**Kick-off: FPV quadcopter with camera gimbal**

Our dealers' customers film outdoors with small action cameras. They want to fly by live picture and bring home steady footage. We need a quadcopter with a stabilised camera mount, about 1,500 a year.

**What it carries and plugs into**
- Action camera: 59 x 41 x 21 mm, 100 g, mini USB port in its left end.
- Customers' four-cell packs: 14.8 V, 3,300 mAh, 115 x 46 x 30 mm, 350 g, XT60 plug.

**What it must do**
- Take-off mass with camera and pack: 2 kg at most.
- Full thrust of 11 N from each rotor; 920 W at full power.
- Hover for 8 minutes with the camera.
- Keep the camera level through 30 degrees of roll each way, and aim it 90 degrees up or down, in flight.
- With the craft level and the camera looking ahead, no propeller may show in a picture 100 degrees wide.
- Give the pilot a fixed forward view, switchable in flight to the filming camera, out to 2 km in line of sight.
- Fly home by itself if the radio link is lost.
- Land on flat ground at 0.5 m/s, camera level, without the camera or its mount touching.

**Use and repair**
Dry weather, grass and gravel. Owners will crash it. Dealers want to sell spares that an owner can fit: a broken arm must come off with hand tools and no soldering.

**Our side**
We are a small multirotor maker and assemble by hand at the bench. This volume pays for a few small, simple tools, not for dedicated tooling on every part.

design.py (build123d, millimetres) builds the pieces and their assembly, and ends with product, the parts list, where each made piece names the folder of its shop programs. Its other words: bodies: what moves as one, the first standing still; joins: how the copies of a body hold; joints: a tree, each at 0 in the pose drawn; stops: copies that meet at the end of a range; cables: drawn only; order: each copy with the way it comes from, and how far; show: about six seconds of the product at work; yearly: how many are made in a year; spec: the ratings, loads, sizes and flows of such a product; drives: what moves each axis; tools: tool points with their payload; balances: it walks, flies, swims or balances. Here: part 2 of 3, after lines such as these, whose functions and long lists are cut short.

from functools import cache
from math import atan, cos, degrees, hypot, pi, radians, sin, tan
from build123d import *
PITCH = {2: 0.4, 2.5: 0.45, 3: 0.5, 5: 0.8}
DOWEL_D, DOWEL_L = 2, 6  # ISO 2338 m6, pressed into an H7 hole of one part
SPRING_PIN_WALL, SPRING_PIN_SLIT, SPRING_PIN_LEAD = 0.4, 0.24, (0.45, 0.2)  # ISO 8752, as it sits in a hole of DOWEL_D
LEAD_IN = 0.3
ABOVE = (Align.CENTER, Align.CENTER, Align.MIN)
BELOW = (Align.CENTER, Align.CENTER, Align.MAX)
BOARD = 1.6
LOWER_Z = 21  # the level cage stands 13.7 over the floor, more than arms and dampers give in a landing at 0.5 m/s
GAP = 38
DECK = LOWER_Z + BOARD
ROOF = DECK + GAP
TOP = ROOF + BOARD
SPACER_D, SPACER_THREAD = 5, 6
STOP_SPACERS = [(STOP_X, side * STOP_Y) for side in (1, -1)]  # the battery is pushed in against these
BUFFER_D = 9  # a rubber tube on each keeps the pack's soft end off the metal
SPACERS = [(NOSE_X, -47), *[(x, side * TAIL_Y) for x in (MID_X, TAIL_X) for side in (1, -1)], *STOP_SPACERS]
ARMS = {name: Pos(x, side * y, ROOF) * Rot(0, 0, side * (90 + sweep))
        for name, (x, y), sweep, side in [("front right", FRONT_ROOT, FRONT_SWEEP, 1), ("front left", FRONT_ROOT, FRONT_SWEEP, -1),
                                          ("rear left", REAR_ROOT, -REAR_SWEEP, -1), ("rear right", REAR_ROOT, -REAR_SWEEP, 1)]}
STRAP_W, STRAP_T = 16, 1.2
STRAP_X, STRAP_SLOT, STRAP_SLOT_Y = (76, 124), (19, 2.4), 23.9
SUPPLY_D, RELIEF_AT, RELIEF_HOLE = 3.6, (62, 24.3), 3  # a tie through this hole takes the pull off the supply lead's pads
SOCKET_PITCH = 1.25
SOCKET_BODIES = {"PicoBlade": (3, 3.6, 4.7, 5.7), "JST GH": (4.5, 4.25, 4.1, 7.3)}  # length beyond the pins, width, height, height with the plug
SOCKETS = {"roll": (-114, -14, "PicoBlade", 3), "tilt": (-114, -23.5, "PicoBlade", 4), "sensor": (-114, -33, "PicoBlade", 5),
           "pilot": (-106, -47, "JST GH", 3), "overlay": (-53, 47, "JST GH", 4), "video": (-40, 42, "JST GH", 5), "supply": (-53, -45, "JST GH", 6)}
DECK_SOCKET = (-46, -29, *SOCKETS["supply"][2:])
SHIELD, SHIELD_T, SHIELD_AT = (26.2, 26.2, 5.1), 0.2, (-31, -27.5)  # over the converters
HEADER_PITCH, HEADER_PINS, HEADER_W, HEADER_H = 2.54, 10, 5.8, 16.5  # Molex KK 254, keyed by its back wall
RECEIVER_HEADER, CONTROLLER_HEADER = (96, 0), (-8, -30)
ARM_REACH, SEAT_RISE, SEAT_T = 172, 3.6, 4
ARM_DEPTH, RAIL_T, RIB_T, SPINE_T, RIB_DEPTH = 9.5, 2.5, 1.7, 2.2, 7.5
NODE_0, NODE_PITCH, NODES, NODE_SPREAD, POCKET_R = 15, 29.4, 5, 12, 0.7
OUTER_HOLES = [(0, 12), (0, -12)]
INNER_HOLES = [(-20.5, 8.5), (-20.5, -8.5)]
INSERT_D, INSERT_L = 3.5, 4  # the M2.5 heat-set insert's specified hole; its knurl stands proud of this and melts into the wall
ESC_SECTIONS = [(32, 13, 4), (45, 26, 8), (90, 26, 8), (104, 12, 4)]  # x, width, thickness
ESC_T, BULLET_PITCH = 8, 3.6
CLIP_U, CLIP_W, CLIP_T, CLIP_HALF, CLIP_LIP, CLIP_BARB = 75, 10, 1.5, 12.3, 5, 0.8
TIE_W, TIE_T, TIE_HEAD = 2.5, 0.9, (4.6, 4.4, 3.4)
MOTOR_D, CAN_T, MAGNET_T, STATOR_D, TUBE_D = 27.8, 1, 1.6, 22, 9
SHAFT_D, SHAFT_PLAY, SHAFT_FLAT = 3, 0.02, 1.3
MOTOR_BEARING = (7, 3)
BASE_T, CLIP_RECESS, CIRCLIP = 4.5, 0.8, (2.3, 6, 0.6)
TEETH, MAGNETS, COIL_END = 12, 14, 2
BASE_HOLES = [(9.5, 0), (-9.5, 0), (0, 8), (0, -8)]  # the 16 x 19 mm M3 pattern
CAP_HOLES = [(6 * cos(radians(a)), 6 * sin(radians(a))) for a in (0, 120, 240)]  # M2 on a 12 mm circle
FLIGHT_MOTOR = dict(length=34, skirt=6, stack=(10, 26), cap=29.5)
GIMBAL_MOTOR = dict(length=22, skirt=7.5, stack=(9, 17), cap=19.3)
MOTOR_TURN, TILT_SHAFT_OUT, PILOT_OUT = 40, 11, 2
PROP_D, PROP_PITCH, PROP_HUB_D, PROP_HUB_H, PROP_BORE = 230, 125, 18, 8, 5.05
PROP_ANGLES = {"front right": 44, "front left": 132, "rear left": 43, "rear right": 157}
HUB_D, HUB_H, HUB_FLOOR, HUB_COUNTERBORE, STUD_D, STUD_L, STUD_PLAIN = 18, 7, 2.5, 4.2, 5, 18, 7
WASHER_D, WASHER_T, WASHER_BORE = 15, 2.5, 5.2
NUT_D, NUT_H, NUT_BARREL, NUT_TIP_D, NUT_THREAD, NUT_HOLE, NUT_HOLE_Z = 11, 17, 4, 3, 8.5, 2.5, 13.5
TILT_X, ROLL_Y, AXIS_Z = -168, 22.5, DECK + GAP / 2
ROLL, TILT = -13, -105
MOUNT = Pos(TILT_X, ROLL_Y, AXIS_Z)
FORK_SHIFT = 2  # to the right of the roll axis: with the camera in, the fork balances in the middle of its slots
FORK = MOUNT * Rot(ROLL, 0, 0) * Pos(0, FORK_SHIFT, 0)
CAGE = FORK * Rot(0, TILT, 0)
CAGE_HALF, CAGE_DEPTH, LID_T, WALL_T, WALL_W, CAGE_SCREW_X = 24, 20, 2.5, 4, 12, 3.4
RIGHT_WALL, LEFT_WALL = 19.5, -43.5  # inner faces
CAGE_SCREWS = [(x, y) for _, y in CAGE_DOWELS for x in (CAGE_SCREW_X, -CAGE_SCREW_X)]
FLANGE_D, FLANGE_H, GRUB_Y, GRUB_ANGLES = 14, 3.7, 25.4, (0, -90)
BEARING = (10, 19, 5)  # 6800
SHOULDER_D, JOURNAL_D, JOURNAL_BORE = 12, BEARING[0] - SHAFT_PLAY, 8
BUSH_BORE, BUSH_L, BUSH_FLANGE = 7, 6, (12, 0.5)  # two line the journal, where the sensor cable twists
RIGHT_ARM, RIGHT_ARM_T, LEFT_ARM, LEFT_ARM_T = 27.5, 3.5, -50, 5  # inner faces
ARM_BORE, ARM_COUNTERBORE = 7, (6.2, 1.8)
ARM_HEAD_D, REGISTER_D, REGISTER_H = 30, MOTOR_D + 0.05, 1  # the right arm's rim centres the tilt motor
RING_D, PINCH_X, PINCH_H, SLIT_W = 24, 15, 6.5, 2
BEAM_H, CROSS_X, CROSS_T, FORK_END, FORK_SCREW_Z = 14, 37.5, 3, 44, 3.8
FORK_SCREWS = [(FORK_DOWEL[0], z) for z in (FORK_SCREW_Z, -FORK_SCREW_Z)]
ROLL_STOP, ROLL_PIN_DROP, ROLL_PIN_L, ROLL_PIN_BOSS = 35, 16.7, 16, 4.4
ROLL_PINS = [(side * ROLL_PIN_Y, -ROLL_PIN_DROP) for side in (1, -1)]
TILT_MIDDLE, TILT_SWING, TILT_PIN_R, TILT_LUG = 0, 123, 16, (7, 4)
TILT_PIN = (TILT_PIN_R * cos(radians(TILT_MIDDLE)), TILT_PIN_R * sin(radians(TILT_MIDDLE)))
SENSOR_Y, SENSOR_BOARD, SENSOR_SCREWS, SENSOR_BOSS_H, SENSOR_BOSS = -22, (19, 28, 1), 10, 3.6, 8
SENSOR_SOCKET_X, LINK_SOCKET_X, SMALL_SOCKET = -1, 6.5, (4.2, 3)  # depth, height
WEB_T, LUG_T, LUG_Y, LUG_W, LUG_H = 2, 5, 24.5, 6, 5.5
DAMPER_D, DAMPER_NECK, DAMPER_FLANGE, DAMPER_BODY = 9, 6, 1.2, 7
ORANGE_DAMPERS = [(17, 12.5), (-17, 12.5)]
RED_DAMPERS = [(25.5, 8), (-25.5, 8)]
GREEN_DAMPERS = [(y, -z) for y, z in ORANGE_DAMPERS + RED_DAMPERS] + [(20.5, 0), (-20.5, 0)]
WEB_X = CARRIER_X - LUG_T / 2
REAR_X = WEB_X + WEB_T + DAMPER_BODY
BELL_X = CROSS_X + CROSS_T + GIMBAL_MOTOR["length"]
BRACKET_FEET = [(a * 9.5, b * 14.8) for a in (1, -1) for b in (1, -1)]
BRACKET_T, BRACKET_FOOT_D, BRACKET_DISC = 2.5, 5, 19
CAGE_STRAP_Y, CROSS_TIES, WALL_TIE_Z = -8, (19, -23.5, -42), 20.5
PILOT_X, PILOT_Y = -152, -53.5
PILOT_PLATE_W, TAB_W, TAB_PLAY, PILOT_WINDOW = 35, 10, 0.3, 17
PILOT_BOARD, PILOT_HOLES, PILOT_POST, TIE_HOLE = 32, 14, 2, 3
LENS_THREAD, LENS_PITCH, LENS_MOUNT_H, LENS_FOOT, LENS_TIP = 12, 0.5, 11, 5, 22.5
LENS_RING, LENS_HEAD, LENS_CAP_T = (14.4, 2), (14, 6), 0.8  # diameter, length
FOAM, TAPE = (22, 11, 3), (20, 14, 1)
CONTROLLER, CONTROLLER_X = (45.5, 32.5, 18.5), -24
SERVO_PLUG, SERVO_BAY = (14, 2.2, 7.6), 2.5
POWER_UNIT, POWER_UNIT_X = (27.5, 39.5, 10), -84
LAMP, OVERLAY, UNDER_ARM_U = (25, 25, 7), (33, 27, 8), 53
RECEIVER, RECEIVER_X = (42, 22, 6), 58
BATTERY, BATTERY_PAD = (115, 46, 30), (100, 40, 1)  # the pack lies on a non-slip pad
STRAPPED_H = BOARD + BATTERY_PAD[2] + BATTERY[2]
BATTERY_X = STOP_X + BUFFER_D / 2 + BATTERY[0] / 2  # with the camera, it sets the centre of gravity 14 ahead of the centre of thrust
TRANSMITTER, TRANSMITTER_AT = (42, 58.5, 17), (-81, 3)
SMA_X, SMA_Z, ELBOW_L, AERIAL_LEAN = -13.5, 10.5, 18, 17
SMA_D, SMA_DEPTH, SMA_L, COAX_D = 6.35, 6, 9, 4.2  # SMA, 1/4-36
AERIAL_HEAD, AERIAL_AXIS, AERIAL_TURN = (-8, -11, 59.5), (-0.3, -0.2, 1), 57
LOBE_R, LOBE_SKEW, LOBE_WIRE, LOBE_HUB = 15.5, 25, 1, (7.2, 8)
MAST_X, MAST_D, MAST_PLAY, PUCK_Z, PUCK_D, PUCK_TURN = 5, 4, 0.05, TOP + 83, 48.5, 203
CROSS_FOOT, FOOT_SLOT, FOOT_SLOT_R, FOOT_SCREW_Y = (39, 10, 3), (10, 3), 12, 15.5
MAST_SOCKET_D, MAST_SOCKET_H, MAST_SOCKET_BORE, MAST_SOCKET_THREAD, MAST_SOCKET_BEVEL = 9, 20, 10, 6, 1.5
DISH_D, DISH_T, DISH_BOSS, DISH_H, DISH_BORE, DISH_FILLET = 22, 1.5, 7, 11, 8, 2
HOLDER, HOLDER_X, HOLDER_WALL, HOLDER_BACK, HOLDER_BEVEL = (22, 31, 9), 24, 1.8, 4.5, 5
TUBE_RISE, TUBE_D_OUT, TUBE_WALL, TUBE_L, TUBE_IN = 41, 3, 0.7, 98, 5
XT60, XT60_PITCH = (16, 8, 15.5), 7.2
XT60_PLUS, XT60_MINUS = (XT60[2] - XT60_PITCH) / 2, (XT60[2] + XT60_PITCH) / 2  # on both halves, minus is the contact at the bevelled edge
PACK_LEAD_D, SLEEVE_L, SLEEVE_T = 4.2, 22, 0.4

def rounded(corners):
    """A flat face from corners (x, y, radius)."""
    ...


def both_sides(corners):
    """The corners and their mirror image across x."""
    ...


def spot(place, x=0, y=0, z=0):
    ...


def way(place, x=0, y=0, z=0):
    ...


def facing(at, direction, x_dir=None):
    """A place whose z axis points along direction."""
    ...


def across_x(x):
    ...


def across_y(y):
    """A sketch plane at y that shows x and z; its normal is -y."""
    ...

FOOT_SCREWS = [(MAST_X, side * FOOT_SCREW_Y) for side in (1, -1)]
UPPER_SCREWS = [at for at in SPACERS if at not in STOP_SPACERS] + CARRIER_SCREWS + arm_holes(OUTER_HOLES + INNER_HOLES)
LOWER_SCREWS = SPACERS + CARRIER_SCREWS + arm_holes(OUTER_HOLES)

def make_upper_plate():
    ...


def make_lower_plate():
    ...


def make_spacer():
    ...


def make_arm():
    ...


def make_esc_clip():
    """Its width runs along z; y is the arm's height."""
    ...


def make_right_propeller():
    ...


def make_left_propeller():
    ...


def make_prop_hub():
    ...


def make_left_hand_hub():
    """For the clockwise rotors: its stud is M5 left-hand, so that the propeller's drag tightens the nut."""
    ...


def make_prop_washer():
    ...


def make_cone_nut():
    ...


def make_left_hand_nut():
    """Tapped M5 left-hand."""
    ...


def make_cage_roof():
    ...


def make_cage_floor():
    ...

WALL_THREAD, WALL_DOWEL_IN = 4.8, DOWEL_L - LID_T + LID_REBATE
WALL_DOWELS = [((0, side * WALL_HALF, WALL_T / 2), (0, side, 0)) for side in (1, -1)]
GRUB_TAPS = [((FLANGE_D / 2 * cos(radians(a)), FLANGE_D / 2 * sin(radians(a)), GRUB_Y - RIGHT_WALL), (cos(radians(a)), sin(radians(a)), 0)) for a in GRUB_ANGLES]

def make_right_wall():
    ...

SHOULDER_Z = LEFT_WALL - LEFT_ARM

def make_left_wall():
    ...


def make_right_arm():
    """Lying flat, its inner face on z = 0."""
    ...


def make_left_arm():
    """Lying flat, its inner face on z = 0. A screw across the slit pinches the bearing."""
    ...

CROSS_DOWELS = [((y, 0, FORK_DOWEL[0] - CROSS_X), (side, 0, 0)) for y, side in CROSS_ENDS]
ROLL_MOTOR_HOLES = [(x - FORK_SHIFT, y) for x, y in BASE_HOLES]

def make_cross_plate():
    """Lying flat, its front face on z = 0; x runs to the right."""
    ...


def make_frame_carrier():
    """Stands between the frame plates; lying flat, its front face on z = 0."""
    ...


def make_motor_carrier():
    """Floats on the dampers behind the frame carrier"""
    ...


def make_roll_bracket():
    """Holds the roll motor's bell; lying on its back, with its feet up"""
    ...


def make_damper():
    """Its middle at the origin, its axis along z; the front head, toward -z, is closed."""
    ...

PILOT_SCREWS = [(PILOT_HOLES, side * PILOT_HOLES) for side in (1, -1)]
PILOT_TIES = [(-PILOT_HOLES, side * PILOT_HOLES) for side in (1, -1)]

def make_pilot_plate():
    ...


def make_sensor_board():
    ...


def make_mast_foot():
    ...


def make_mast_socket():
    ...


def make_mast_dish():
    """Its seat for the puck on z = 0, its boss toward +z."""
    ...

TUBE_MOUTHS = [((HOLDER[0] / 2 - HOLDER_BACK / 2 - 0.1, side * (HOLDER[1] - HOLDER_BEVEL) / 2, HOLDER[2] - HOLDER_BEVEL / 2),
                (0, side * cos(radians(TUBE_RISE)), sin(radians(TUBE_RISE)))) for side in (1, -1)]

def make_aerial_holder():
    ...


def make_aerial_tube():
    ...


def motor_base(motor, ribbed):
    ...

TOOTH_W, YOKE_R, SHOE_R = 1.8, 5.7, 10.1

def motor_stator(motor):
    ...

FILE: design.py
def motor_windings(motor):
    low, high = motor["stack"]
    with BuildPart() as coil:
        for r, width in ((YOKE_R + 0.1, 2.9), (SHOE_R - 0.35, 4.7)):
            with BuildSketch(across_x(r)):
                RectangleRounded(width, high - low + 2 * COIL_END, 1.3)
        loft()
        Box(STATOR_D, TOOTH_W, high - low, mode=Mode.SUBTRACT)
    with BuildPart() as windings:
        with Locations((0, 0, (low + high) / 2)):
            with PolarLocations(0, TEETH):
                add(coil.part)
        with BuildSketch(Plane.XY.offset(low - 1.2)):  # the links from coil to coil
            Circle(YOKE_R + 0.9)
            Circle(YOKE_R - 0.3, mode=Mode.SUBTRACT)
        extrude(amount=0.8)
    return windings.part


def motor_magnets(motor):
    low, high = motor["stack"]
    outer = MOTOR_D / 2 - CAN_T
    with BuildPart() as magnets:
        with BuildSketch(Plane.XY.offset(low)):
            Circle(outer)
            Circle(outer - MAGNET_T, mode=Mode.SUBTRACT)
            with PolarLocations(outer - MAGNET_T, MAGNETS):
                Rectangle(2 * MAGNET_T - 0.5, 1, mode=Mode.SUBTRACT)
        extrude(amount=high - low)
    return magnets.part


def motor_bell(motor, spoked):
    r, length, cap = MOTOR_D / 2, motor["length"], motor["cap"]
    with BuildPart() as bell:
        with Locations((0, 0, motor["skirt"] + 0.4)):
            Cylinder(r, length - motor["skirt"] - 0.4, align=ABOVE)
        chamfer(bell.edges().group_by(Axis.Z)[-1], 2.5 if spoked else 0.7)
        Cylinder(r - CAN_T, cap, align=ABOVE, mode=Mode.SUBTRACT)
        with Locations((0, 0, motor["stack"][1] + 0.1)):
            Cylinder(2.2, length - motor["stack"][1] - 0.1, align=ABOVE)
        with Locations((0, 0, cap - 0.6)):
            Torus(r + 0.1, 0.3, mode=Mode.SUBTRACT)  # the seam between can and cap
        if spoked:
            with BuildSketch(Plane.XY.offset(cap)):
                with PolarLocations(11.3, 6, 30):
                    RectangleRounded(4.4, 7, 1.6, rotation=15)
            extrude(amount=length - cap, mode=Mode.SUBTRACT)
        with Locations(*CAP_HOLES):
            Hole(2 / 2)
        Hole(SHAFT_D / 2)
    return bell.part


def motor_shaft(motor, below, above):
    """It stands out of the base by below and out of the bell by above; a long one has two flats."""
    groove, _, thick = CIRCLIP
    with BuildPart() as shaft:
        with Locations((0, 0, -below)):
            Cylinder((SHAFT_D - SHAFT_PLAY) / 2, motor["length"] + below + above, align=ABOVE)
        chamfer(shaft.edges().filter_by(GeomType.CIRCLE), LEAD_IN)
        with BuildSketch(Plane.XY.offset(CLIP_RECESS)):
            Circle(SHAFT_D)
            Circle(groove / 2, mode=Mode.SUBTRACT)
        extrude(amount=-thick - 0.05, mode=Mode.SUBTRACT)
        if below > RIGHT_ARM_T:
            with Locations(*[Rot(0, 0, a) * Pos(SHAFT_FLAT + 1, 0, GRUB_Y - RIGHT_ARM - RIGHT_ARM_T) for a in GRUB_ANGLES]):
                Box(2, SHAFT_D, 3, mode=Mode.SUBTRACT)
    return shaft.part


def make_circlip():
    groove, outside, thick = CIRCLIP
    with BuildPart() as clip:
        with BuildSketch(Plane.XY.offset(CLIP_RECESS)):
            Circle(outside / 2)
            Circle(groove / 2, mode=Mode.SUBTRACT)
            Rectangle(outside, 0.85 * groove, align=(Align.MIN, Align.CENTER), mode=Mode.SUBTRACT)
        extrude(amount=-thick)
    return clip.part


def ring(bore, outside, width):
    with BuildPart() as part:
        Cylinder(outside / 2, width, align=ABOVE)
        Hole(bore / 2)
        chamfer(part.edges().filter_by(GeomType.CIRCLE), 0.2)
    return part.part


# ---------------------------------------------------------------- bought equipment
def case(size, corner=2.5, edge=0.8):
    """A rounded box standing on z = 0."""
    with BuildPart() as box:
        with BuildSketch():
            RectangleRounded(*size[:2], corner)
        extrude(amount=size[2])
        if edge:
            fillet(box.edges().group_by(Axis.Z)[-1], edge)
    return box.part


def make_speed_controller():
    """In its shrink sleeve, in the arm's frame."""
    with BuildPart() as esc:
        for x, width, thick in ESC_SECTIONS:
            with BuildSketch(across_x(x)):
                with Locations((0, -ARM_DEPTH - ESC_T / 2)):
                    RectangleRounded(width, thick, 1.2)
        loft(ruled=True)
    return esc.part


def make_flight_controller():
    length, width, height = CONTROLLER
    with BuildPart() as unit:
        add(case(CONTROLLER, 3, 1.5))
        with GridLocations(length, 1, 2, 1):
            with Locations((0, 0, height / 2)):
                Box(2 * SERVO_BAY, width - 8, 8.5, mode=Mode.SUBTRACT)  # bays of the servo plugs
        with GridLocations(length - 2 * SERVO_BAY + SERVO_PLUG[0], HEADER_PITCH, 2, 8):
            with Locations((0, 0, height / 2)):
                Box(*SERVO_PLUG)
    return unit.part


def make_power_unit():
    with BuildPart() as unit:
        add(case(POWER_UNIT))
        with Locations((0, 0, POWER_UNIT[2])):
            with GridLocations(4, 1, 5, 1):
                Box(1.6, POWER_UNIT[1] - 8, 3, mode=Mode.SUBTRACT)
    return unit.part


def make_lamp():
    with BuildPart() as unit:
        add(case(LAMP, 4))
        with Locations((0, 0, LAMP[2])):
            Cone(6, 4, 1.2, align=ABOVE)
    return unit.part


def make_overlay_module():
    with BuildPart() as unit:
        add(case(OVERLAY, 3, 1.2))
        with GridLocations(12, OVERLAY[1], 2, 2):
            with Locations((0, 0, OVERLAY[2] / 2)):
                Box(7, 3, 3, mode=Mode.SUBTRACT)  # ports
    return unit.part


def make_receiver():
    with BuildPart() as unit:
        add(case(RECEIVER, 1.5))
        with Locations((-2, 0, RECEIVER[2])):
            Box(RECEIVER[0] - 10, RECEIVER[1] - 5, 0.8, mode=Mode.SUBTRACT)
    return unit.part


def make_battery():
    with BuildPart() as pack:
        Box(*BATTERY, align=ABOVE)
        fillet(pack.edges(), 2.5)
    return pack.part


DISPLAY, DISPLAY_Y, DISPLAY_BUTTONS = (36, 16, 3), 9, 24.5
FAN_Y, FAN_R = -12, 11.5


def make_transmitter():
    width, length, height = TRANSMITTER
    with BuildPart() as unit:
        Box(*TRANSMITTER, align=ABOVE)
        fillet(unit.edges().filter_by(Axis.Y), 1.5)
        with BuildSketch(Plane.XY.offset(height)):
            with Locations((0, DISPLAY_Y)):
                RectangleRounded(*DISPLAY)
        extrude(amount=-0.6, mode=Mode.SUBTRACT)
        with BuildSketch(Plane.XY.offset(height)):  # fan grille
            with Locations((0, FAN_Y)):
                for r, slot, arcs in ((FAN_R, 1.5, (-48, -14, 20)), (FAN_R - 3, 0.9, (-45, 5)), (FAN_R - 5.2, 0.9, (-45, 5)), (FAN_R - 7.4, 0.9, (-20,))):
                    for start in arcs:
                        for side in (0, 180):
                            SlotArc(Edge.make_circle(r, start_angle=start + side + 6, end_angle=start + side + (22 if r == FAN_R else 32)), slot)
        extrude(amount=-2, mode=Mode.SUBTRACT)
        with Locations((0, FAN_Y, 0.4 * height)):  # side vents
            with GridLocations(width, 3.3, 2, 8):
                Box(4, 1.6, 7, mode=Mode.SUBTRACT)
        with Locations(facing((SMA_X, -length / 2, SMA_Z), (0, -1, 0))):
            Cylinder(4.5, 0.8, align=ABOVE)
            Cylinder(SMA_D / 2, 9, align=ABOVE)
        with BuildSketch(across_y(-length / 2)):  # the socket's nut
            with Locations((SMA_X, SMA_Z)):
                RegularPolygon(4, 6, major_radius=False)
        extrude(amount=2.6)
        with Locations((2, length / 2, 6)):  # video and supply plug
            Box(14, 8, 4.5)
    return unit.part


def make_display():
    with BuildPart() as glass:
        add(case((*DISPLAY[:2], 0.6), DISPLAY[2], 0))
        with GridLocations(DISPLAY_BUTTONS, 1, 2, 1):
            Cylinder(2.6, 1.8, align=ABOVE)
        fillet(glass.edges().group_by(Axis.Z)[-1], 0.7)
    return glass.part


def sma_nut():
    with BuildPart() as nut:
        Cylinder(3.8, SMA_L, align=ABOVE)
        with BuildSketch(Plane.XY.offset(2)):
            RegularPolygon(4, 6, major_radius=False)
        extrude(amount=5.5)
        Cylinder(SMA_D / 2, SMA_DEPTH, align=ABOVE, mode=Mode.SUBTRACT)
        Hole(COAX_D / 2)
    return nut.part


def make_elbow():
    """It screws on along z; its own socket points along x."""
    with BuildPart() as elbow:
        add(sma_nut())
        with Locations((0, 0, SMA_L - 1)):
            Cylinder(2.6, 5, align=ABOVE)
        with Locations((0, 0, ELBOW_L - 3)):
            Box(7, 7, 7)
            with Locations(Rot(0, 90, 0)):
                Cylinder(SMA_D / 2, 10, align=ABOVE)
    return elbow.part


def make_aerial_stem():
    head = Vector(AERIAL_HEAD)
    path = Edge.make_spline([(0, 0, SMA_L), head], tangents=[(0, 0, 1), AERIAL_AXIS])
    with BuildPart() as stem:
        for start, end, d in ((0, 0.6, COAX_D), (0.55, 1, 6)):  # the cable and its sleeve
            length = path.trim(start, end)
            sweep(Face(Wire.make_circle(d / 2, Plane(length @ 0, z_dir=length % 0))), length)
        with Locations((0, 0, SMA_DEPTH + 0.5)):
            Cylinder(COAX_D / 2, SMA_L - SMA_DEPTH - 0.5, align=ABOVE)
    return stem.part


def make_aerial_lobes():
    """Three wire lobes on a hub whose underside is the origin."""
    flat, rise = cos(radians(LOBE_SKEW)), sin(radians(LOBE_SKEW))
    low, high = Vector(flat, 0, -rise), Vector(0, flat, rise)
    lobe_plane = Plane((0, 0, LOBE_HUB[1] / 2), x_dir=low, z_dir=low.cross(high))
    span = radians(low.get_angle(high))
    rim = [(cos(span * k) * r, sin(span * k) * r, bend) for k, r, bend in ((0, LOBE_R, 2), (0.25, 1.1 * LOBE_R, 0.8 * LOBE_R), (0.75, 1.1 * LOBE_R, 0.8 * LOBE_R), (1, LOBE_R, 2))]
    path = (lobe_plane * rounded([(1, 1, 1)] + rim)).outer_wire()
    wire = Solid.sweep(Face(Wire.make_circle(LOBE_WIRE / 2, Plane(path @ 0, z_dir=path % 0))), path)
    with BuildPart() as lobes:
        Cylinder(LOBE_HUB[0] / 2, LOBE_HUB[1], align=ABOVE)
        fillet(lobes.edges().group_by(Axis.Z)[-1], 2.5)
        with PolarLocations(0, 3):
            add(wire)
    return lobes.part


PUCK_RIM, PUCK_H, PUCK_WALL = 4.5, 10, 1


def make_puck_base():
    r = PUCK_D / 2
    with BuildPart() as shell:
        with BuildSketch(Plane.XZ):
            add(rounded([(0, 0, 0), (r - 5, 0, 5), (r, PUCK_RIM, 0), (r - 1.8, PUCK_RIM, 0), (r - 5.5, PUCK_WALL, 4), (0, PUCK_WALL, 0)]))
        revolve(axis=Axis.Z)
    return shell.part


def make_puck_cover():
    r = PUCK_D / 2
    with BuildPart() as shell:
        with BuildSketch(Plane.XZ):
            add(rounded([(0, PUCK_H, 0), (r - 11, PUCK_H, 20), (r, PUCK_RIM + 1, 0.8), (r, PUCK_RIM, 0), (r - 1.8, PUCK_RIM, 0),
                         (r - 11.3, PUCK_H - PUCK_WALL, 19), (0, PUCK_H - PUCK_WALL, 0)]))
        revolve(axis=Axis.Z)
        with Locations(facing((r - 5, 0, PUCK_RIM + 2.6), (1, 0, 0))):  # the cable's spout and its ribbed relief
            Cone(1.4, 2.5, 5.5, align=ABOVE)
            with Locations((0, 0, 5.5)):
                Cylinder(2.1, 7, align=ABOVE)
            with Locations(*[(0, 0, 6.5 + 1.6 * k) for k in range(4)]):
                Cylinder(2.9, 0.9, align=ABOVE)
    return shell.part


def make_gps_board():
    """With its ceramic patch aerial and compass"""
    with BuildPart() as board:
        with Locations((0, 0, PUCK_WALL)):
            Box(16, 12, 2, align=ABOVE)
        with Locations((0, 0, PUCK_WALL + 2)):
            add(case((28, 28, 1), 3, 0))
        with Locations((0, 0, PUCK_WALL + 3)):
            add(case((22, 22, 3.6), 3, 0))
    return board.part


def make_pilot_camera():
    """The board's front on z = 0, the lens toward -z."""
    with BuildPart() as camera:
        add(case((PILOT_BOARD, PILOT_BOARD, 1.2), 1.5, 0))
        with Locations((0, 0, 1.2)):
            Box(22, 20, 2.5, align=ABOVE)
        with Locations((0, 0, 3.7)):
            add(case((PILOT_BOARD, 23, 1.2), 1.5, 0))
        with Locations((-8, 0, 4.9)):
            Box(4, 9, 3, align=ABOVE)
        with Locations(*PILOT_SCREWS):
            Cylinder(1.9, PILOT_POST, align=BELOW)
            Hole(2 / 2)
        with Locations(*PILOT_TIES):
            Hole(TIE_HOLE / 2)
        with BuildSketch():  # the lens holder, M12 x 0.5
            RectangleRounded(PILOT_WINDOW - 1, PILOT_WINDOW - 1, 2)
        extrude(amount=-LENS_MOUNT_H / 2)
        Cylinder(LENS_RING[0] / 2, LENS_MOUNT_H, align=BELOW)
        Cylinder(LENS_THREAD / 2, LENS_MOUNT_H, align=BELOW, mode=Mode.SUBTRACT)
    return camera.part


def make_pilot_lens():
    with BuildPart() as lens:
        with Locations((0, 0, LENS_FOOT)):
            Cylinder(LENS_THREAD / 2, LENS_TIP - LENS_FOOT, align=ABOVE)
        with Locations((0, 0, LENS_TIP)):
            Cylinder(LENS_HEAD[0] / 2, LENS_HEAD[1], align=BELOW)
            Cone(4, 6, 0.6, align=BELOW, mode=Mode.SUBTRACT)
    return lens.part


def make_lens_cap():
    """The inside of its floor on z = 0."""
    with BuildPart() as cap:
        with Locations((0, 0, LENS_CAP_T)):
            Cylinder(LENS_HEAD[0] / 2 + LENS_CAP_T, LENS_HEAD[1] + LENS_CAP_T, align=BELOW)
        fillet(cap.edges().group_by(Axis.Z)[-1], 0.6)
        Cylinder(LENS_HEAD[0] / 2, LENS_HEAD[1], align=BELOW, mode=Mode.SUBTRACT)
    return cap.part


def make_xt60(hooded):
    """Standing on its edge; the wires enter at -x."""
    length, width, height = XT60
    section = [(-width / 2, 0, 0.8), (width / 2, 0, 0.8), (width / 2, height - 2.5, 0.8), (width / 2 - 2.5, height, 0.8),
               (2.5 - width / 2, height, 0.8), (-width / 2, height - 2.5, 0.8)]
    with BuildPart() as plug:
        extrude(Plane.YZ * rounded(section), length + 6 if hooded else length - 4)
        with BuildSketch(across_x(length + 6)):
            with Locations((0, height / 2 - 0.3)):
                RectangleRounded(width - 1.8, height - 2.6, 2)
        extrude(amount=-10 if not hooded else -8, mode=Mode.SUBTRACT if hooded else Mode.ADD)
        with Locations(*[facing((length + 6, 0, z), (1, 0, 0)) for z in (XT60_PLUS, XT60_MINUS)]):
            Cylinder(1.75, 8, align=BELOW, mode=Mode.ADD if hooded else Mode.SUBTRACT)
    return plug.part


def make_plug_sleeve():
    """Shrunk over both leads behind an XT60 plug, in the plug's frame."""
    with BuildPart() as sleeve:
        with BuildSketch(Plane.YZ):
            with Locations((0, XT60[2] / 2)):
                SlotCenterToCenter(XT60_PITCH, PACK_LEAD_D + 2 * SLEEVE_T, rotation=90)
                SlotCenterToCenter(XT60_PITCH, PACK_LEAD_D, rotation=90, mode=Mode.SUBTRACT)
        extrude(amount=-SLEEVE_L)
    return sleeve.part


def socket(family, pins):
    """An upright 1.25 mm socket with its keyed plug in it; the row runs along x."""
    row, (ends, width, height, plugged) = (pins - 1) * SOCKET_PITCH, SOCKET_BODIES[family]
    with BuildPart() as part:
        Box(row + ends, width, height, align=ABOVE)
        Box(row + ends - 1, width - 0.6, plugged, align=ABOVE)
        with Locations((0, width / 2, height)):
            Box(row, 1, 3, mode=Mode.SUBTRACT)
    return part.part


def make_shield():
    with BuildPart() as can:
        Box(*SHIELD, align=ABOVE)
        offset(amount=-SHIELD_T, openings=can.faces().sort_by(Axis.Z)[0])
    return can.part


def make_header():
    """A keyed 2.54 mm header with its plug on; the row runs along y."""
    row = HEADER_PINS * HEADER_PITCH
    with BuildPart() as part:
        Box(HEADER_W, row, 3.2, align=ABOVE)
        with Locations((HEADER_W / 2 - 0.5, 0)):
            Box(1, row - HEADER_PITCH, 11.7, align=ABOVE)  # the wall that keys and latches the plug
        Box(HEADER_W - 2, row, HEADER_H, align=ABOVE)
        with Locations((0, 0, HEADER_H)):
            with GridLocations(1, HEADER_PITCH, 1, HEADER_PINS):
                Box(1.6, 1.6, 2, mode=Mode.SUBTRACT)
    return part.part


def make_link_card():
    """The plug for the action camera's mini USB port, on its card."""
    with BuildPart() as card:
        Box(9, 9, 1)
        with Locations((0, 0, 0.5)):
            Box(6.8, 3, 6, align=ABOVE)
    return card.part


def band(corners, thick, width):
    """A closed band round the corners, its width along z."""
    inside = rounded(corners)
    with BuildPart() as loop:
        with BuildSketch():
            add(inside)
            offset(amount=thick)
            add(inside, mode=Mode.SUBTRACT)
        extrude(amount=width / 2, both=True)
    return loop.part


def box_corners(width, height, r=0.05):
    return both_sides([(-width / 2, height / 2, r), (width / 2, height / 2, r)])


def cable_tie(width, height, head_x):
    """Drawn round width x height, its head on top at head_x."""
    with BuildPart() as tie:
        add(band(box_corners(width, height), TIE_T, TIE_W))
        with Locations((head_x, height / 2 + TIE_HEAD[2] / 2 + 0.1)):
            Box(TIE_HEAD[0], TIE_HEAD[2], TIE_HEAD[1])
        with Locations((head_x, height / 2 + TIE_HEAD[2] + 0.1)):
            Box(1.6, 1.6, TIE_W + 0.3, mode=Mode.SUBTRACT)
    return tie.part


def make_cage_strap():
    """A loose loop round the cage's floor; y is the cage's height."""
    low, edge = -CAGE_HALF - LID_T, CAGE_DEPTH / 2
    half = [(edge + 0.6, low, 0.5), (16.5, -8, 22), (12, 17, 9)]
    with BuildPart() as strap:
        add(band(half + [(-x, y, r) for x, y, r in reversed(half)], STRAP_T, STRAP_W))
        extrude(rounded([(12.6, -22, 0), (11.6, low - 1.5, 0), (12.9, low - 1.5, 0), (14.3, -21, 0), (15.6, -13, 0), (15, -13, 0)]), STRAP_W / 2, both=True)  # its free end
    return strap.part


def make_battery_strap():
    return band(box_corners(BATTERY[1], STRAPPED_H), STRAP_T, STRAP_W)


# ---------------------------------------------------------------- standard parts
def screw(kind, d, length):
    head, high, key = {("cap", 2): (3.8, 2, 1.5), ("cap", 2.5): (4.5, 2.5, 2), ("cap", 3): (5.5, 3, 2.5),
                       ("button", 2.5): (4.7, 1.4, 1.5), ("button", 3): (5.7, 1.65, 2), ("sunk", 3): (6.7, 0, 2), ("set", 2): (0, 0, 0.9)}[kind, d]
    with BuildPart() as part:
        Cylinder(d / 2, length, align=BELOW)
        chamfer(part.edges().group_by(Axis.Z)[0], 0.12 * d)
        if kind == "cap":
            Cylinder(head / 2, high, align=ABOVE)
            chamfer(part.edges().group_by(Axis.Z)[-1], 0.08 * d)
        elif kind == "button":
            with BuildSketch(Plane.XZ):
                with BuildLine():
                    rim = Polyline((0.22 * head, high), (0, high), (0, 0), (head / 2, 0), (head / 2, 0.15 * high))
                    RadiusArc(rim @ 1, rim @ 0, -0.6 * head)
                make_face()
            revolve(axis=Axis.Z)
        elif kind == "sunk":
            Cone(d / 2, head / 2, (head - d) / 2, align=BELOW)
        with BuildSketch(Plane.XY.offset(high)):
            RegularPolygon(key / 2, 6, major_radius=False)
        extrude(amount=-0.45 * d, mode=Mode.SUBTRACT)
    return part.part


def dowel(length):
    with BuildPart() as pin:
        Cylinder(DOWEL_D / 2, length, align=ABOVE)
        chamfer(pin.edges().filter_by(GeomType.CIRCLE), 0.2)
    return pin.part


def spring_pin(length):
    """Its slit faces +x."""
    r, (lead, relief) = DOWEL_D / 2, SPRING_PIN_LEAD
    with BuildPart() as pin:
        with BuildSketch(Plane.XZ):
            Polygon((r - SPRING_PIN_WALL, 0), (r - relief, 0), (r, lead), (r, length - lead), (r - relief, length), (r - SPRING_PIN_WALL, length), align=None)
        revolve(axis=Axis.Z)
        Box(r, SPRING_PIN_SLIT, length, align=(Align.MIN, Align.CENTER, Align.MIN), mode=Mode.SUBTRACT)
    return pin.part


def make_insert():
    with BuildPart() as insert:
        Cylinder(INSERT_D / 2, INSERT_L, align=BELOW)
        Hole(2.5 / 2)
    return insert.part


def make_cable_bush():
    """The sensor cable's plug passes it sideways."""
    flange, thick = BUSH_FLANGE
    with BuildPart() as bush:
        Cylinder(flange / 2, thick, align=BELOW)
        Cylinder(JOURNAL_BORE / 2, BUSH_L - thick, align=ABOVE)
        Hole(BUSH_BORE / 2)
        fillet(bush.edges().group_by(Axis.Z)[0].sort_by(SortBy.RADIUS)[0], thick)
    return bush.part


def make_nut():
    with BuildPart() as nut:
        with BuildSketch():
            RegularPolygon(5 / 2, 6, major_radius=False)
            Circle(2.5 / 2, mode=Mode.SUBTRACT)
        extrude(amount=2)
    return nut.part


# ---------------------------------------------------------------- places
FLIP = Rot(180, 0, 0)
SEATS = [place * Pos(ARM_REACH, 0, SEAT_RISE) * Rot(0, 0, MOTOR_TURN) for place in ARMS.values()]
ROTORS = [Pos(seat.position) * Rot(0, 0, PROP_ANGLES[name]) for name, seat in zip(ARMS, SEATS)]
HUB_Z = FLIGHT_MOTOR["length"]
PROP_Z = HUB_Z + HUB_H + PROP_HUB_H / 2
WASHER_Z = PROP_Z + PROP_HUB_H / 2
RIGHT, LEFT, AFT, AHEAD, UP, DOWN = (0, 1, 0), (0, -1, 0), (1, 0, 0), (-1, 0, 0), (0, 0, 1), (0, 0, -1)
ROLL_BASE = FORK * facing((CROSS_X + CROSS_T, -FORK_SHIFT, 0), AFT, LEFT)
ROLL_BELL = MOUNT * facing((CROSS_X + CROSS_T, 0, 0), AFT, RIGHT)
TILT_BASE = FORK * facing((0, RIGHT_ARM + RIGHT_ARM_T, 0), RIGHT, AFT)
TILT_BELL = CAGE * facing((0, RIGHT_ARM + RIGHT_ARM_T, 0), RIGHT, AFT)
AT_RIGHT_WALL = CAGE * facing((0, RIGHT_WALL, 0), RIGHT, AFT)
AT_LEFT_WALL = CAGE * facing((0, LEFT_WALL, 0), LEFT, AFT)
AT_RIGHT_ARM = FORK * facing((0, RIGHT_ARM, 0), RIGHT, AFT)
AT_LEFT_ARM = FORK * facing((0, LEFT_ARM, 0), LEFT, AFT)
AT_CROSS = FORK * facing((CROSS_X, 0, 0), AFT, RIGHT)
AT_CARRIER = MOUNT * facing((WEB_X, 0, 0), AFT, RIGHT)
AT_BRACKET = MOUNT * facing((BELL_X + BRACKET_T, 0, 0), AHEAD, RIGHT)
AT_SENSOR = CAGE * Pos(0, SENSOR_Y, CAGE_HALF + LID_T + SENSOR_BOSS_H)

AT_PILOT = facing((PILOT_X - BOARD / 2, PILOT_Y, AXIS_Z), AFT, RIGHT)
AT_CAMERA = AT_PILOT * Pos(0, 0, BOARD + PILOT_POST)
AT_TRANSMITTER = Pos(*TRANSMITTER_AT, TOP + FOAM[2])
AT_ELBOW = AT_TRANSMITTER * facing((SMA_X, -TRANSMITTER[1] / 2 - 3, SMA_Z), LEFT, (sin(radians(AERIAL_LEAN)), 0, cos(radians(AERIAL_LEAN))))
AT_AERIAL = Pos(spot(AT_ELBOW, 4, 0, ELBOW_L - 3)) * Rot(0, AERIAL_LEAN, 0)
AT_LOBES = AT_AERIAL * facing(AERIAL_HEAD, AERIAL_AXIS, (1, 0, -AERIAL_AXIS[0])) * Rot(0, 0, AERIAL_TURN)
AT_PUCK = Pos(MAST_X, 0, PUCK_Z) * Rot(0, 0, PUCK_TURN)
AT_HOLDER = Pos(HOLDER_X, 0, TOP + FOAM[2])
AT_TUBES = [AT_HOLDER * facing(*mouth) * Pos(0, 0, -TUBE_IN) for mouth in TUBE_MOUTHS]
UNDER_ESC = Pos(UNDER_ARM_U, 0, -ARM_DEPTH - ESC_T) * FLIP
AT_LINK = CAGE * facing((5, -24, -4), (-0.2, -0.7, -0.7))
AT_CRAFT_PLUG = Pos(180, 41, 0) * Rot(0, 0, 3)
AT_BATTERY_PLUG = Pos(199, -142, 0) * Rot(0, 0, -146)
AT_BALANCE_PLUG = Pos(245, -51, 0) * Rot(0, 0, -40)
MAST_Z = TOP + CROSS_FOOT[2] + MAST_SOCKET_H - MAST_SOCKET_BORE
MAST_L = PUCK_Z - TAPE[2] - DISH_H + DISH_BORE - MAST_Z
LEAD_TIE_U = NODE_0 + (NODES - 1) * NODE_PITCH
LEAD_TIE = (9, 10.8, -2.7)  # width, height, middle
ROOT_TIE = (4.5, 9.4)  # width, height: round the first node and the speed controller's signal lead
SUPPLY_TIE = (4, BOARD + 2 * SUPPLY_D)
SUPPLY_X, SUPPLY_Y = RELIEF_AT[0], RELIEF_AT[1] + (TIE_T + SUPPLY_TIE[0]) / 2
OVERLAY_TIE_H = ARM_DEPTH + ESC_T + TAPE[2] + OVERLAY[2]
STANDING = facing((0, 0, 0), AFT, RIGHT)  # x across, y up


def stations(places, shifts):
    return [place * Pos(0, 0, z) for place in places for z in shifts]


def bearing_seats(motor):
    return (CLIP_RECESS, motor["stack"][1] - MOTOR_BEARING[1])


if __name__ == "__main__":
    arm, clip, insert, spacer, damper = make_arm(), make_esc_clip(), make_insert(), make_spacer(), make_damper()
    hub, washer, cone, esc, tube = make_prop_hub(), make_prop_washer(), make_cone_nut(), make_speed_controller(), make_aerial_tube()
    right_prop, left_prop, left_hub, left_cone = make_right_propeller(), make_left_propeller(), make_left_hand_hub(), make_left_hand_nut()
    flight_base, flight_stator, flight_windings = motor_base(FLIGHT_MOTOR, False), motor_stator(FLIGHT_MOTOR), motor_windings(FLIGHT_MOTOR)
    flight_bell, flight_magnets, flight_shaft = motor_bell(FLIGHT_MOTOR, True), motor_magnets(FLIGHT_MOTOR), motor_shaft(FLIGHT_MOTOR, 1, PILOT_OUT)
    gimbal_base, gimbal_stator, gimbal_windings = motor_base(GIMBAL_MOTOR, True), motor_stator(GIMBAL_MOTOR), motor_windings(GIMBAL_MOTOR)
    gimbal_bell, gimbal_magnets = motor_bell(GIMBAL_MOTOR, False), motor_magnets(GIMBAL_MOTOR)
    motor_bearing, circlip, bush = ring(SHAFT_D, *MOTOR_BEARING), make_circlip(), make_cable_bush()
    frame_screw, cage_screw, fork_screw = screw("cap", 2.5, 5), screw("button", 2.5, 6), screw("button", 2.5, 8)
    motor_screw, gimbal_screw, foot_screw = screw("cap", 3, 8), screw("button", 3, 6), screw("button", 2.5, 8)
    short_screw, small_screw, grub, nut = screw("cap", 2, 5), screw("cap", 2, 6), screw("set", 2, 6), make_nut()
    foam, tape, header, battery_strap = case(FOAM, 1, 0), case(TAPE, 1, 0), make_header(), make_battery_strap()
    sockets = {name: socket(*kind) for name, (_, _, *kind) in SOCKETS.items()}
    pin, roll_pin, sleeve, root_tie = dowel(DOWEL_L), spring_pin(ROLL_PIN_L), make_plug_sleeve(), cable_tie(*ROOT_TIE, 3)
    buffer = ring(SPACER_D, BUFFER_D, GAP)
    lead_tie, cross_tie = cable_tie(*LEAD_TIE[:2], -3), cable_tie(CROSS_T + 2, BEAM_H, -1)
    pilot_tie = cable_tie(BOARD + PILOT_POST + 1.2, PILOT_PLATE_W / 2 - PILOT_HOLES - 0.2, -2)
    dampers_at = lambda places: [MOUNT * facing((WEB_X + WEB_T + DAMPER_BODY / 2, y, z), AFT) for y, z in places]
    hanging = {name: Pos(x, y, ROOF) * FLIP for name, (x, y, *_) in SOCKETS.items()}
    assembly = Compound(children=[
        Pos(0, 0, LOWER_Z) * make_lower_plate(),  # Lower plate-1
        Pos(0, 0, ROOF) * make_upper_plate(),  # Upper plate-1
        *[Pos(x, y, DECK) * spacer for x, y in SPACERS],  # Spacer
        *[Pos(x, y, DECK) * buffer for x, y in STOP_SPACERS],  # Battery buffer
        *[Pos(x, y, LOWER_Z) * FLIP * frame_screw for x, y in LOWER_SCREWS],  # Frame screw
        *[Pos(x, y, TOP) * frame_screw for x, y in UPPER_SCREWS],  # Frame screw
        *[Pos(x, y, TOP) * cage_screw for x, y in STOP_SPACERS],  # Low frame screw
        *[place * arm for place in ARMS.values()],  # Arm
        *[place * Pos(u, v) * insert for place in ARMS.values() for u, v in OUTER_HOLES + INNER_HOLES],  # Insert
        *[place * Pos(u, v, -GAP) * FLIP * insert for place in ARMS.values() for u, v in OUTER_HOLES],  # Insert
        *[place * esc for place in ARMS.values()],  # Speed controller
        *[place * Pos(CLIP_U, 0) * STANDING * clip for place in ARMS.values()],  # Controller clip
        *[place * Pos(LEAD_TIE_U, 0, LEAD_TIE[2]) * STANDING * lead_tie for place in ARMS.values()],  # Lead tie
        *[place * Pos(NODE_0, 0, -ROOT_TIE[1] / 2) * STANDING * root_tie for place in ARMS.values()],  # Root tie
        *[seat * flight_base for seat in SEATS],  # Flight motor base
        *[seat * flight_stator for seat in SEATS],  # Flight motor stator
        *[seat * flight_windings for seat in SEATS],  # Flight motor windings
        *[place * motor_bearing for place in stations(SEATS, bearing_seats(FLIGHT_MOTOR))],  # Flight motor bearing
        *[rotor * flight_bell for rotor in ROTORS],  # Flight motor bell
        *[rotor * flight_magnets for rotor in ROTORS],  # Flight motor magnets
        *[rotor * flight_shaft for rotor in ROTORS],  # Flight motor shaft
        *[rotor * circlip for rotor in ROTORS],  # Flight motor circlip
        *[seat * Pos(x, y, -SEAT_T) * FLIP * motor_screw for seat in SEATS for x, y in BASE_HOLES],  # Motor screw
        *[rotor * Pos(0, 0, HUB_Z) * hub for rotor in ROTORS[0::2]],  # Propeller hub
        *[rotor * Pos(0, 0, HUB_Z) * left_hub for rotor in ROTORS[1::2]],  # Left-hand hub
        *[rotor * Pos(x, y, HUB_Z + HUB_FLOOR) * small_screw for rotor in ROTORS for x, y in CAP_HOLES],  # Hub screw
        *[rotor * Pos(0, 0, PROP_Z) * right_prop for rotor in ROTORS[0::2]],  # Right propeller
        *[rotor * Pos(0, 0, PROP_Z) * left_prop for rotor in ROTORS[1::2]],  # Left propeller
        *[rotor * Pos(0, 0, WASHER_Z) * washer for rotor in ROTORS],  # Propeller washer
        *[rotor * Pos(0, 0, WASHER_Z + WASHER_T) * cone for rotor in ROTORS[0::2]],  # Cone nut
        *[rotor * Pos(0, 0, WASHER_Z + WASHER_T) * left_cone for rotor in ROTORS[1::2]],  # Left-hand cone nut
        AT_CARRIER * make_frame_carrier(),  # Frame carrier-1
        *[AT_CARRIER * Pos(y, z, LUG_T - ROLL_PIN_L) * Rot(0, 0, -90) * roll_pin for y, z in ROLL_PINS],  # Roll stop pin
        MOUNT * facing((REAR_X, 0, 0), AFT, RIGHT) * make_motor_carrier(),  # Motor carrier-1
        *[place * damper for place in dampers_at(ORANGE_DAMPERS)],  # Orange damper
        *[place * damper for place in dampers_at(RED_DAMPERS)],  # Red damper
        *[place * damper for place in dampers_at(GREEN_DAMPERS)],  # Green damper
        AT_BRACKET * make_roll_bracket(),  # Roll bracket-1
        *[MOUNT * facing((REAR_X, y, z), AHEAD) * small_screw for y, z in BRACKET_FEET],  # Bracket screw
        *[AT_BRACKET * Pos(x, y) * FLIP * short_screw for x, y in CAP_HOLES],  # Bell screw
        *[place * gimbal_base for place in (ROLL_BASE, TILT_BASE)],  # Gimbal motor base
        *[place * gimbal_stator for place in (ROLL_BASE, TILT_BASE)],  # Gimbal motor stator
        *[place * gimbal_windings for place in (ROLL_BASE, TILT_BASE)],  # Gimbal motor windings
        *[place * motor_bearing for place in stations((ROLL_BASE, TILT_BASE), bearing_seats(GIMBAL_MOTOR))],  # Gimbal motor bearing
        *[place * gimbal_bell for place in (ROLL_BELL, TILT_BELL)],  # Gimbal motor bell
        *[place * gimbal_magnets for place in (ROLL_BELL, TILT_BELL)],  # Gimbal motor magnets
        *[place * circlip for place in (ROLL_BELL, TILT_BELL)],  # Gimbal motor circlip
        ROLL_BELL * motor_shaft(GIMBAL_MOTOR, 1, PILOT_OUT),  # Roll motor shaft-1
        TILT_BELL * motor_shaft(GIMBAL_MOTOR, TILT_SHAFT_OUT, 0),  # Tilt motor shaft-1
        AT_CROSS * make_cross_plate(),  # Cross plate-1
        AT_RIGHT_ARM * make_right_arm(),  # Right gimbal arm-1
        AT_LEFT_ARM * make_left_arm(),  # Left gimbal arm-1
        *[AT_CROSS * facing(*mouth) * Pos(0, 0, -DOWEL_L / 2) * pin for mouth in CROSS_DOWELS],  # Dowel
        *[wall * facing(*mouth) * Pos(0, 0, -WALL_DOWEL_IN) * pin for wall in (AT_RIGHT_WALL, AT_LEFT_WALL) for mouth in WALL_DOWELS],  # Dowel
        AT_RIGHT_ARM * Pos(*TILT_PIN, -DOWEL_L / 2) * spring_pin(DOWEL_L),  # Tilt stop pin-1
        *[AT_CROSS * Pos(x, y) * FLIP * gimbal_screw for x, y in ROLL_MOTOR_HOLES],  # Gimbal motor screw
        *[AT_RIGHT_ARM * Pos(x, y, ARM_COUNTERBORE[1]) * FLIP * gimbal_screw for x, y in BASE_HOLES],  # Gimbal motor screw
        *[place * Pos(x, y, t) * fork_screw for place, t in ((AT_RIGHT_ARM, RIGHT_ARM_T + REGISTER_H), (AT_LEFT_ARM, LEFT_ARM_T)) for x, y in FORK_SCREWS],  # Fork screw
        AT_LEFT_ARM * facing((PINCH_X, PINCH_H, LEFT_ARM_T / 2), RIGHT) * screw("cap", 2, 12),  # Pinch screw-1
        AT_LEFT_ARM * ring(BEARING[0] + 2.9, *BEARING[1:]),  # Tilt bearing outer ring-1
        AT_LEFT_ARM * ring(BEARING[0], BEARING[0] + 2.7, BEARING[2]),  # Tilt bearing inner ring-1
        *[FORK * facing((CROSS_X + CROSS_T / 2 - 1, y, 0), LEFT, AFT) * cross_tie for y in CROSS_TIES],  # Fork tie
        AT_RIGHT_WALL * make_right_wall(),  # Right wall-1
        AT_LEFT_WALL * make_left_wall(),  # Left wall-1
        *[AT_LEFT_WALL * place * bush for place in (Pos(), Pos(0, 0, SHOULDER_Z + BEARING[2]) * FLIP)],  # Cable bush
        CAGE * Pos(0, 0, CAGE_HALF) * make_cage_roof(),  # Cage roof-1
        CAGE * Pos(0, 0, -CAGE_HALF - LID_T) * make_cage_floor(),  # Cage floor-1
        *[CAGE * facing((x, y, side * (CAGE_HALF + LID_T)), (0, 0, side)) * cage_screw for side in (1, -1) for x, y in CAGE_SCREWS],  # Cage screw
        *[AT_SENSOR * Pos(0, side * SENSOR_SCREWS, SENSOR_BOARD[2]) * cage_screw for side in (1, -1)],  # Cage screw
        *[AT_RIGHT_WALL * facing(*tap) * Pos(0, 0, SHAFT_FLAT + 6 - FLANGE_D / 2) * grub for tap in GRUB_TAPS],  # Grub screw
        AT_SENSOR * make_sensor_board(),  # Sensor board-1
        AT_SENSOR * Pos(LINK_SOCKET_X, 0) * FLIP * case((SMALL_SOCKET[0], 4, SMALL_SOCKET[1]), 0.3, 0),  # Camera link socket-1
        AT_SENSOR * Pos(SENSOR_SOCKET_X, 0) * FLIP * case((SMALL_SOCKET[0], 7, SMALL_SOCKET[1]), 0.3, 0),  # Sensor socket-1
        AT_LINK * make_link_card(),  # Camera link card-1
        CAGE * facing((0, LEFT_WALL - WALL_T / 2 + 1, WALL_TIE_Z), UP, LEFT) * cable_tie(WALL_T + 2, WALL_W, -1),  # Cage tie-1
        CAGE * facing((0, CAGE_STRAP_Y, 0), LEFT, AFT) * make_cage_strap(),  # Camera strap-1
        AT_PILOT * make_pilot_plate(),  # Pilot camera plate-1
        AT_CAMERA * make_pilot_camera(),  # Pilot camera board-1
        AT_CAMERA * FLIP * make_pilot_lens(),  # Pilot camera lens-1
        AT_CAMERA * FLIP * Pos(0, 0, LENS_MOUNT_H) * ring(LENS_THREAD, *LENS_RING),  # Lens lock nut-1
        AT_CAMERA * FLIP * Pos(0, 0, LENS_TIP) * make_lens_cap(),  # Lens cap-1
        *[AT_PILOT * Pos(x, y) * FLIP * short_screw for x, y in PILOT_SCREWS],  # Camera screw
        *[AT_PILOT * facing(((x - PILOT_PLATE_W / 2) / 2 - 0.1, y, (BOARD + PILOT_POST + 1.2) / 2), LEFT, UP) * pilot_tie for x, y in PILOT_TIES],  # Camera tie
        hanging["roll"] * sockets["roll"],  # Three-pin socket-1
        hanging["tilt"] * sockets["tilt"],  # Four-pin socket-1
        hanging["sensor"] * sockets["sensor"],  # Five-pin socket-1
        hanging["pilot"] * sockets["pilot"],  # Three-pin GH socket-1
        hanging["overlay"] * sockets["overlay"],  # Four-pin GH socket-1
        hanging["video"] * sockets["video"],  # Five-pin GH socket-1
        hanging["supply"] * sockets["supply"],  # Six-pin GH socket-1
        Pos(*DECK_SOCKET[:2], DECK) * sockets["supply"],  # Six-pin GH socket-2
        Pos(*SHIELD_AT, ROOF) * FLIP * make_shield(),  # Shield can-1
        Pos(*RECEIVER_HEADER, TOP) * header,  # Header-1
        Pos(*CONTROLLER_HEADER, ROOF) * FLIP * header,  # Header-2
        *[Pos(CONTROLLER_X, side * 8, DECK) * foam for side in (1, -1)],  # Foam pad
        *[Pos(*TRANSMITTER_AT, TOP) * Pos(0, side * 14) * foam for side in (1, -1)],  # Foam pad
        *[Pos(HOLDER_X - 1, side * 11.3, TOP) * foam for side in (1, -1)],  # Foam pad
        Pos(RECEIVER_X, 0, TOP) * foam,  # Foam pad-7
        Pos(POWER_UNIT_X, 0, DECK) * tape,  # Tape pad-1
        ARMS["rear left"] * UNDER_ESC * Pos(3, 0) * tape,  # Tape pad-2
        ARMS["front right"] * UNDER_ESC * Pos(3, 0) * tape,  # Tape pad-3
        Pos(MAST_X, 0, PUCK_Z - TAPE[2]) * tape,  # Tape pad-4
        Pos(CONTROLLER_X, 0, DECK + FOAM[2]) * make_flight_controller(),  # Flight controller-1
        Pos(POWER_UNIT_X, 0, DECK + TAPE[2]) * make_power_unit(),  # Power unit-1
        ARMS["rear left"] * UNDER_ESC * Pos(3, 0, TAPE[2]) * make_lamp(),  # Status lamp-1
        ARMS["front right"] * UNDER_ESC * Pos(0, 0, TAPE[2]) * make_overlay_module(),  # Overlay module-1
        ARMS["front right"] * Pos(UNDER_ARM_U, 0, -OVERLAY_TIE_H / 2) * STANDING * cable_tie(OVERLAY[1] + 0.4, OVERLAY_TIE_H, -14.5),  # Overlay tie-1
        Pos(RECEIVER_X, 0, TOP + FOAM[2]) * make_receiver(),  # Receiver-1
        AT_HOLDER * make_aerial_holder(),  # Aerial holder-1
        *[place * tube for place in AT_TUBES],  # Aerial tube
        AT_TRANSMITTER * make_transmitter(),  # Video transmitter-1
        AT_TRANSMITTER * Pos(0, DISPLAY_Y, TRANSMITTER[2] - 0.6) * make_display(),  # Transmitter display-1
        AT_ELBOW * make_elbow(),  # Aerial elbow-1
        AT_AERIAL * sma_nut(),  # Aerial nut-1
        AT_AERIAL * make_aerial_stem(),  # Aerial stem-1
        AT_LOBES * make_aerial_lobes(),  # Aerial lobes-1
        Pos(MAST_X, 0, TOP) * make_mast_foot(),  # Mast foot-1
        *[Pos(x, y, TOP + CROSS_FOOT[2]) * foot_screw for x, y in FOOT_SCREWS],  # Foot screw
        *[Pos(x, y, ROOF) * FLIP * nut for x, y in FOOT_SCREWS],  # Foot nut
        Pos(MAST_X, 0, TOP) * FLIP * screw("sunk", 3, 8),  # Mast screw-1
        Pos(MAST_X, 0, TOP + CROSS_FOOT[2]) * make_mast_socket(),  # Mast socket-1
        Pos(MAST_X, 0, MAST_Z) * Cylinder(MAST_D / 2, MAST_L, align=ABOVE),  # Mast rod-1
        Pos(MAST_X, 0, PUCK_Z - TAPE[2]) * FLIP * make_mast_dish(),  # Mast dish-1
        AT_PUCK * make_puck_base(),  # GPS base-1
        AT_PUCK * make_gps_board(),  # GPS board-1
        AT_PUCK * make_puck_cover(),  # GPS cover-1
        Pos(BATTERY_X, 0, DECK) * case(BATTERY_PAD, 3, 0),  # Battery pad-1
        Pos(BATTERY_X, 0, DECK + BATTERY_PAD[2]) * make_battery(),  # Battery-1
        *[Pos(x, 0, LOWER_Z + STRAPPED_H / 2) * STANDING * battery_strap for x in STRAP_X],  # Battery strap
        Pos(SUPPLY_X, SUPPLY_Y, LOWER_Z + SUPPLY_TIE[1] / 2) * STANDING * cable_tie(*SUPPLY_TIE, 0),  # Supply tie-1
        AT_BATTERY_PLUG * make_xt60(False),  # Battery plug-1
        AT_CRAFT_PLUG * make_xt60(True),  # Supply plug-1
        *[place * sleeve for place in (AT_CRAFT_PLUG, AT_BATTERY_PLUG)],  # Plug sleeve
        AT_BALANCE_PLUG * Rot(90, 0, 0) * Pos(0, 7.5, -2) * case((8, 15, 4), 0.5, 0.3),  # Balance plug-1
    ])


def named(piece, first=1, last=None):
    return [f"{piece}-{k}" for k in range(first, (last or first) + 1)]


def put(copies, direction=UP, travel=30, place=Pos()):
    return {"put": [copies] if isinstance(copies, str) else copies, "from": way(place, *direction), "travel": travel}


def tied(copies):
    return {"put": copies, "in_place": "tied"}


def group(name, steps, *arrival):
    return [{"group": name, "steps": steps}, put("@" + name, *arrival)]


def dowelled(copy, first, mouths, place):
    return [put(copy), *[put(f"Dowel-{k}", out, 10, place) for k, (_, out) in enumerate(mouths, first)]]


def lead(d, finish, start, end, *legs):
    """A cable that leaves along start and arrives along end. Each leg is (body, place, points)."""
    spots = [(body, Vector(spot(place, *p))) for body, place, points in legs for p in points]
    ways = [((b - p).normalized() + (p - a).normalized()).normalized() for (_, a), (_, p), (_, b) in zip(spots, spots[1:], spots[2:])]
    ways = [Vector(way(legs[0][1], *start)).normalized(), *ways, Vector(way(legs[-1][1], *end)).normalized()]
    return {"d": d, "finish": finish, "through": [[body, tuple(p), tuple(w)] for (body, p), w in zip(spots, ways)]}


def on_deck(*points):
    """A leg on the frame, its heights taken from the lower plate's top."""
    return "frame", Pos(0, 0, DECK), points


def plug_of(name, below=0, along=0):
    x, y, family, _ = SOCKETS[name]
    return x + along, y, GAP - SOCKET_BODIES[family][3] - below


def made(folder, material, finish, **more):
    return {"folder": folder, "material": material, "finish": finish, **more}


def bought(name, material, finish, grams, **more):
    return {"bought": name, "material": material, "finish": finish, "grams": grams, **more}


def threads(d, places, start, end, male=False):
    return [{"male": male, "d": d, "pitch": PITCH[d], "from": (x, y, start), "to": (x, y, end)} for x, y in places]


def left_hand(listed):
    return [{**thread, "left": True} for thread in listed]


def sma(male, start, direction):
    return {"male": male, "d": SMA_D, "pitch": 25.4 / 36, "from": start, "to": tuple(Vector(start) + Vector(direction) * SMA_DEPTH)}


def lens_thread(male, start, end):
    return [{"male": male, "d": LENS_THREAD, "pitch": LENS_PITCH, "from": (0, 0, start), "to": (0, 0, end)}]


def motor_pieces(kind, name, motor, grams):
    base, stator, windings, bell, magnets = grams
    return {f"{kind} motor base": bought(name, "aluminium", BLACK, base, threads=threads(3, BASE_HOLES, 0, BASE_T)),
            f"{kind} motor stator": bought(name, "silicon steel", "grey steel", stator),
            f"{kind} motor windings": bought(name, "copper", "copper", windings),
            f"{kind} motor bearing": bought(name, "steel", "steel", 0.4),
            f"{kind} motor bell": bought(name, "aluminium and steel", BLACK, bell, threads=threads(2, CAP_HOLES, motor["length"], motor["cap"])),
            f"{kind} motor magnets": bought(name, "neodymium", "nickel", magnets),
            f"{kind} motor circlip": bought(name, "steel", "steel", 0.1)}


def motor_fixed(kind, k):
    return [f"{kind} motor {part}-{k}" for part in ("base", "stator", "windings")] + named(f"{kind} motor bearing", 2 * k - 1, 2 * k)


def motor_turning(kind, k, shaft):
    return [f"{kind} motor {part}-{k}" for part in ("bell", "magnets", "circlip")] + [shaft]


def arm_inserts(k):
    return named("Insert", 4 * k - 3, 4 * k), named("Insert", 15 + 2 * k, 16 + 2 * k)


def arm_steps(k, name):
    upper, lower = arm_inserts(k)
    return group(name + " arm", [
        put(f"Arm-{k}"), put(upper), put(lower, DOWN),
        put(motor_fixed("Flight", k) + motor_turning("Flight", k, f"Flight motor shaft-{k}")), put(named("Motor screw", 4 * k - 3, 4 * k), DOWN, 60),
        put(HUBS[k - 1]), put(named("Hub screw", 3 * k - 2, 3 * k))], UP, 60)


BLACK, ALUMINIUM, NYLON = "black anodised", "aluminium 6061-T6", "PA6-GF30"
FLIGHT_NAME = "brushless outrunner motor 2216, 900 KV, 14.8 V 220 W, shaft 3"
GIMBAL_NAME = "brushless gimbal motor 2208, 80 turns, 12 V 6 W, shaft 3"
GPS_NAME, AERIAL_NAME = "GPS and compass module 5 V 0.3 W", "cloverleaf aerial 5.8 GHz, SMA"
CAMERA_NAME, TRANSMITTER_NAME = "board camera 32 x 32, 12 V 1 W", "video transmitter 5.8 GHz 2 W, 7 to 24 V 10 W, with fan"
PROPS, HUBS, CONES = ([f"{piece}-{k}" for k in (1, 2) for piece in pair] for pair in (
    ("Right propeller", "Left propeller"), ("Propeller hub", "Left-hand hub"), ("Cone nut", "Left-hand cone nut")))
STUD_THREAD, CONE_THREAD = threads(STUD_D, [(0, 0)], HUB_H + STUD_PLAIN, HUB_H + STUD_L, True), threads(STUD_D, [(0, 0)], 0, NUT_THREAD)
DAMPERS = named("Orange damper", 1, len(ORANGE_DAMPERS)) + named("Red damper", 1, len(RED_DAMPERS)) + named("Green damper", 1, len(GREEN_DAMPERS))
LOWER, UPPER = named("Frame screw", 1, len(LOWER_SCREWS)), named("Frame screw", len(LOWER_SCREWS) + 1, len(LOWER_SCREWS) + len(UPPER_SCREWS))
PIN_WORDS = {3: "Three", 4: "Four", 5: "Five", 6: "Six"}
SOCKET_PIECES = {name: f"{PIN_WORDS[pins]}-pin {'GH ' * (family == 'JST GH')}socket" for name, (_, _, family, pins) in SOCKETS.items()}
UPPER_SOCKETS, LOWER_SOCKET = [piece + "-1" for piece in SOCKET_PIECES.values()] + ["Header-2", "Shield can-1"], SOCKET_PIECES["supply"] + "-2"
PLUG_REACH = CONTROLLER[0] / 2 - SERVO_BAY + SERVO_PLUG[0]
FRONT_BAY, REAR_BAY, BAY_Z = CONTROLLER_X - PLUG_REACH, CONTROLLER_X + PLUG_REACH, FOAM[2] + CONTROLLER[2] / 2  # where the leads leave the plugs
ESC_Z, BOOT_U, BOOT_Z = -ARM_DEPTH - ESC_T / 2, ARM_REACH - MOTOR_D / 2 - 5, SEAT_RISE + 3.2
ROLL_RANGE, TILT_RANGE = [side * ROLL_STOP - ROLL for side in (-1, 1)], [TILT_MIDDLE + side * TILT_SWING - TILT for side in (-1, 1)]
TAIL = BATTERY_X + BATTERY[0] / 2
BLACK_WIRE, RED_WIRE, YELLOW_WIRE, WHITE_WIRE, GREY_WIRE = "black rubber", "#d0281e plastic", "#e0c030 plastic", "white plastic", "#707070 plastic"
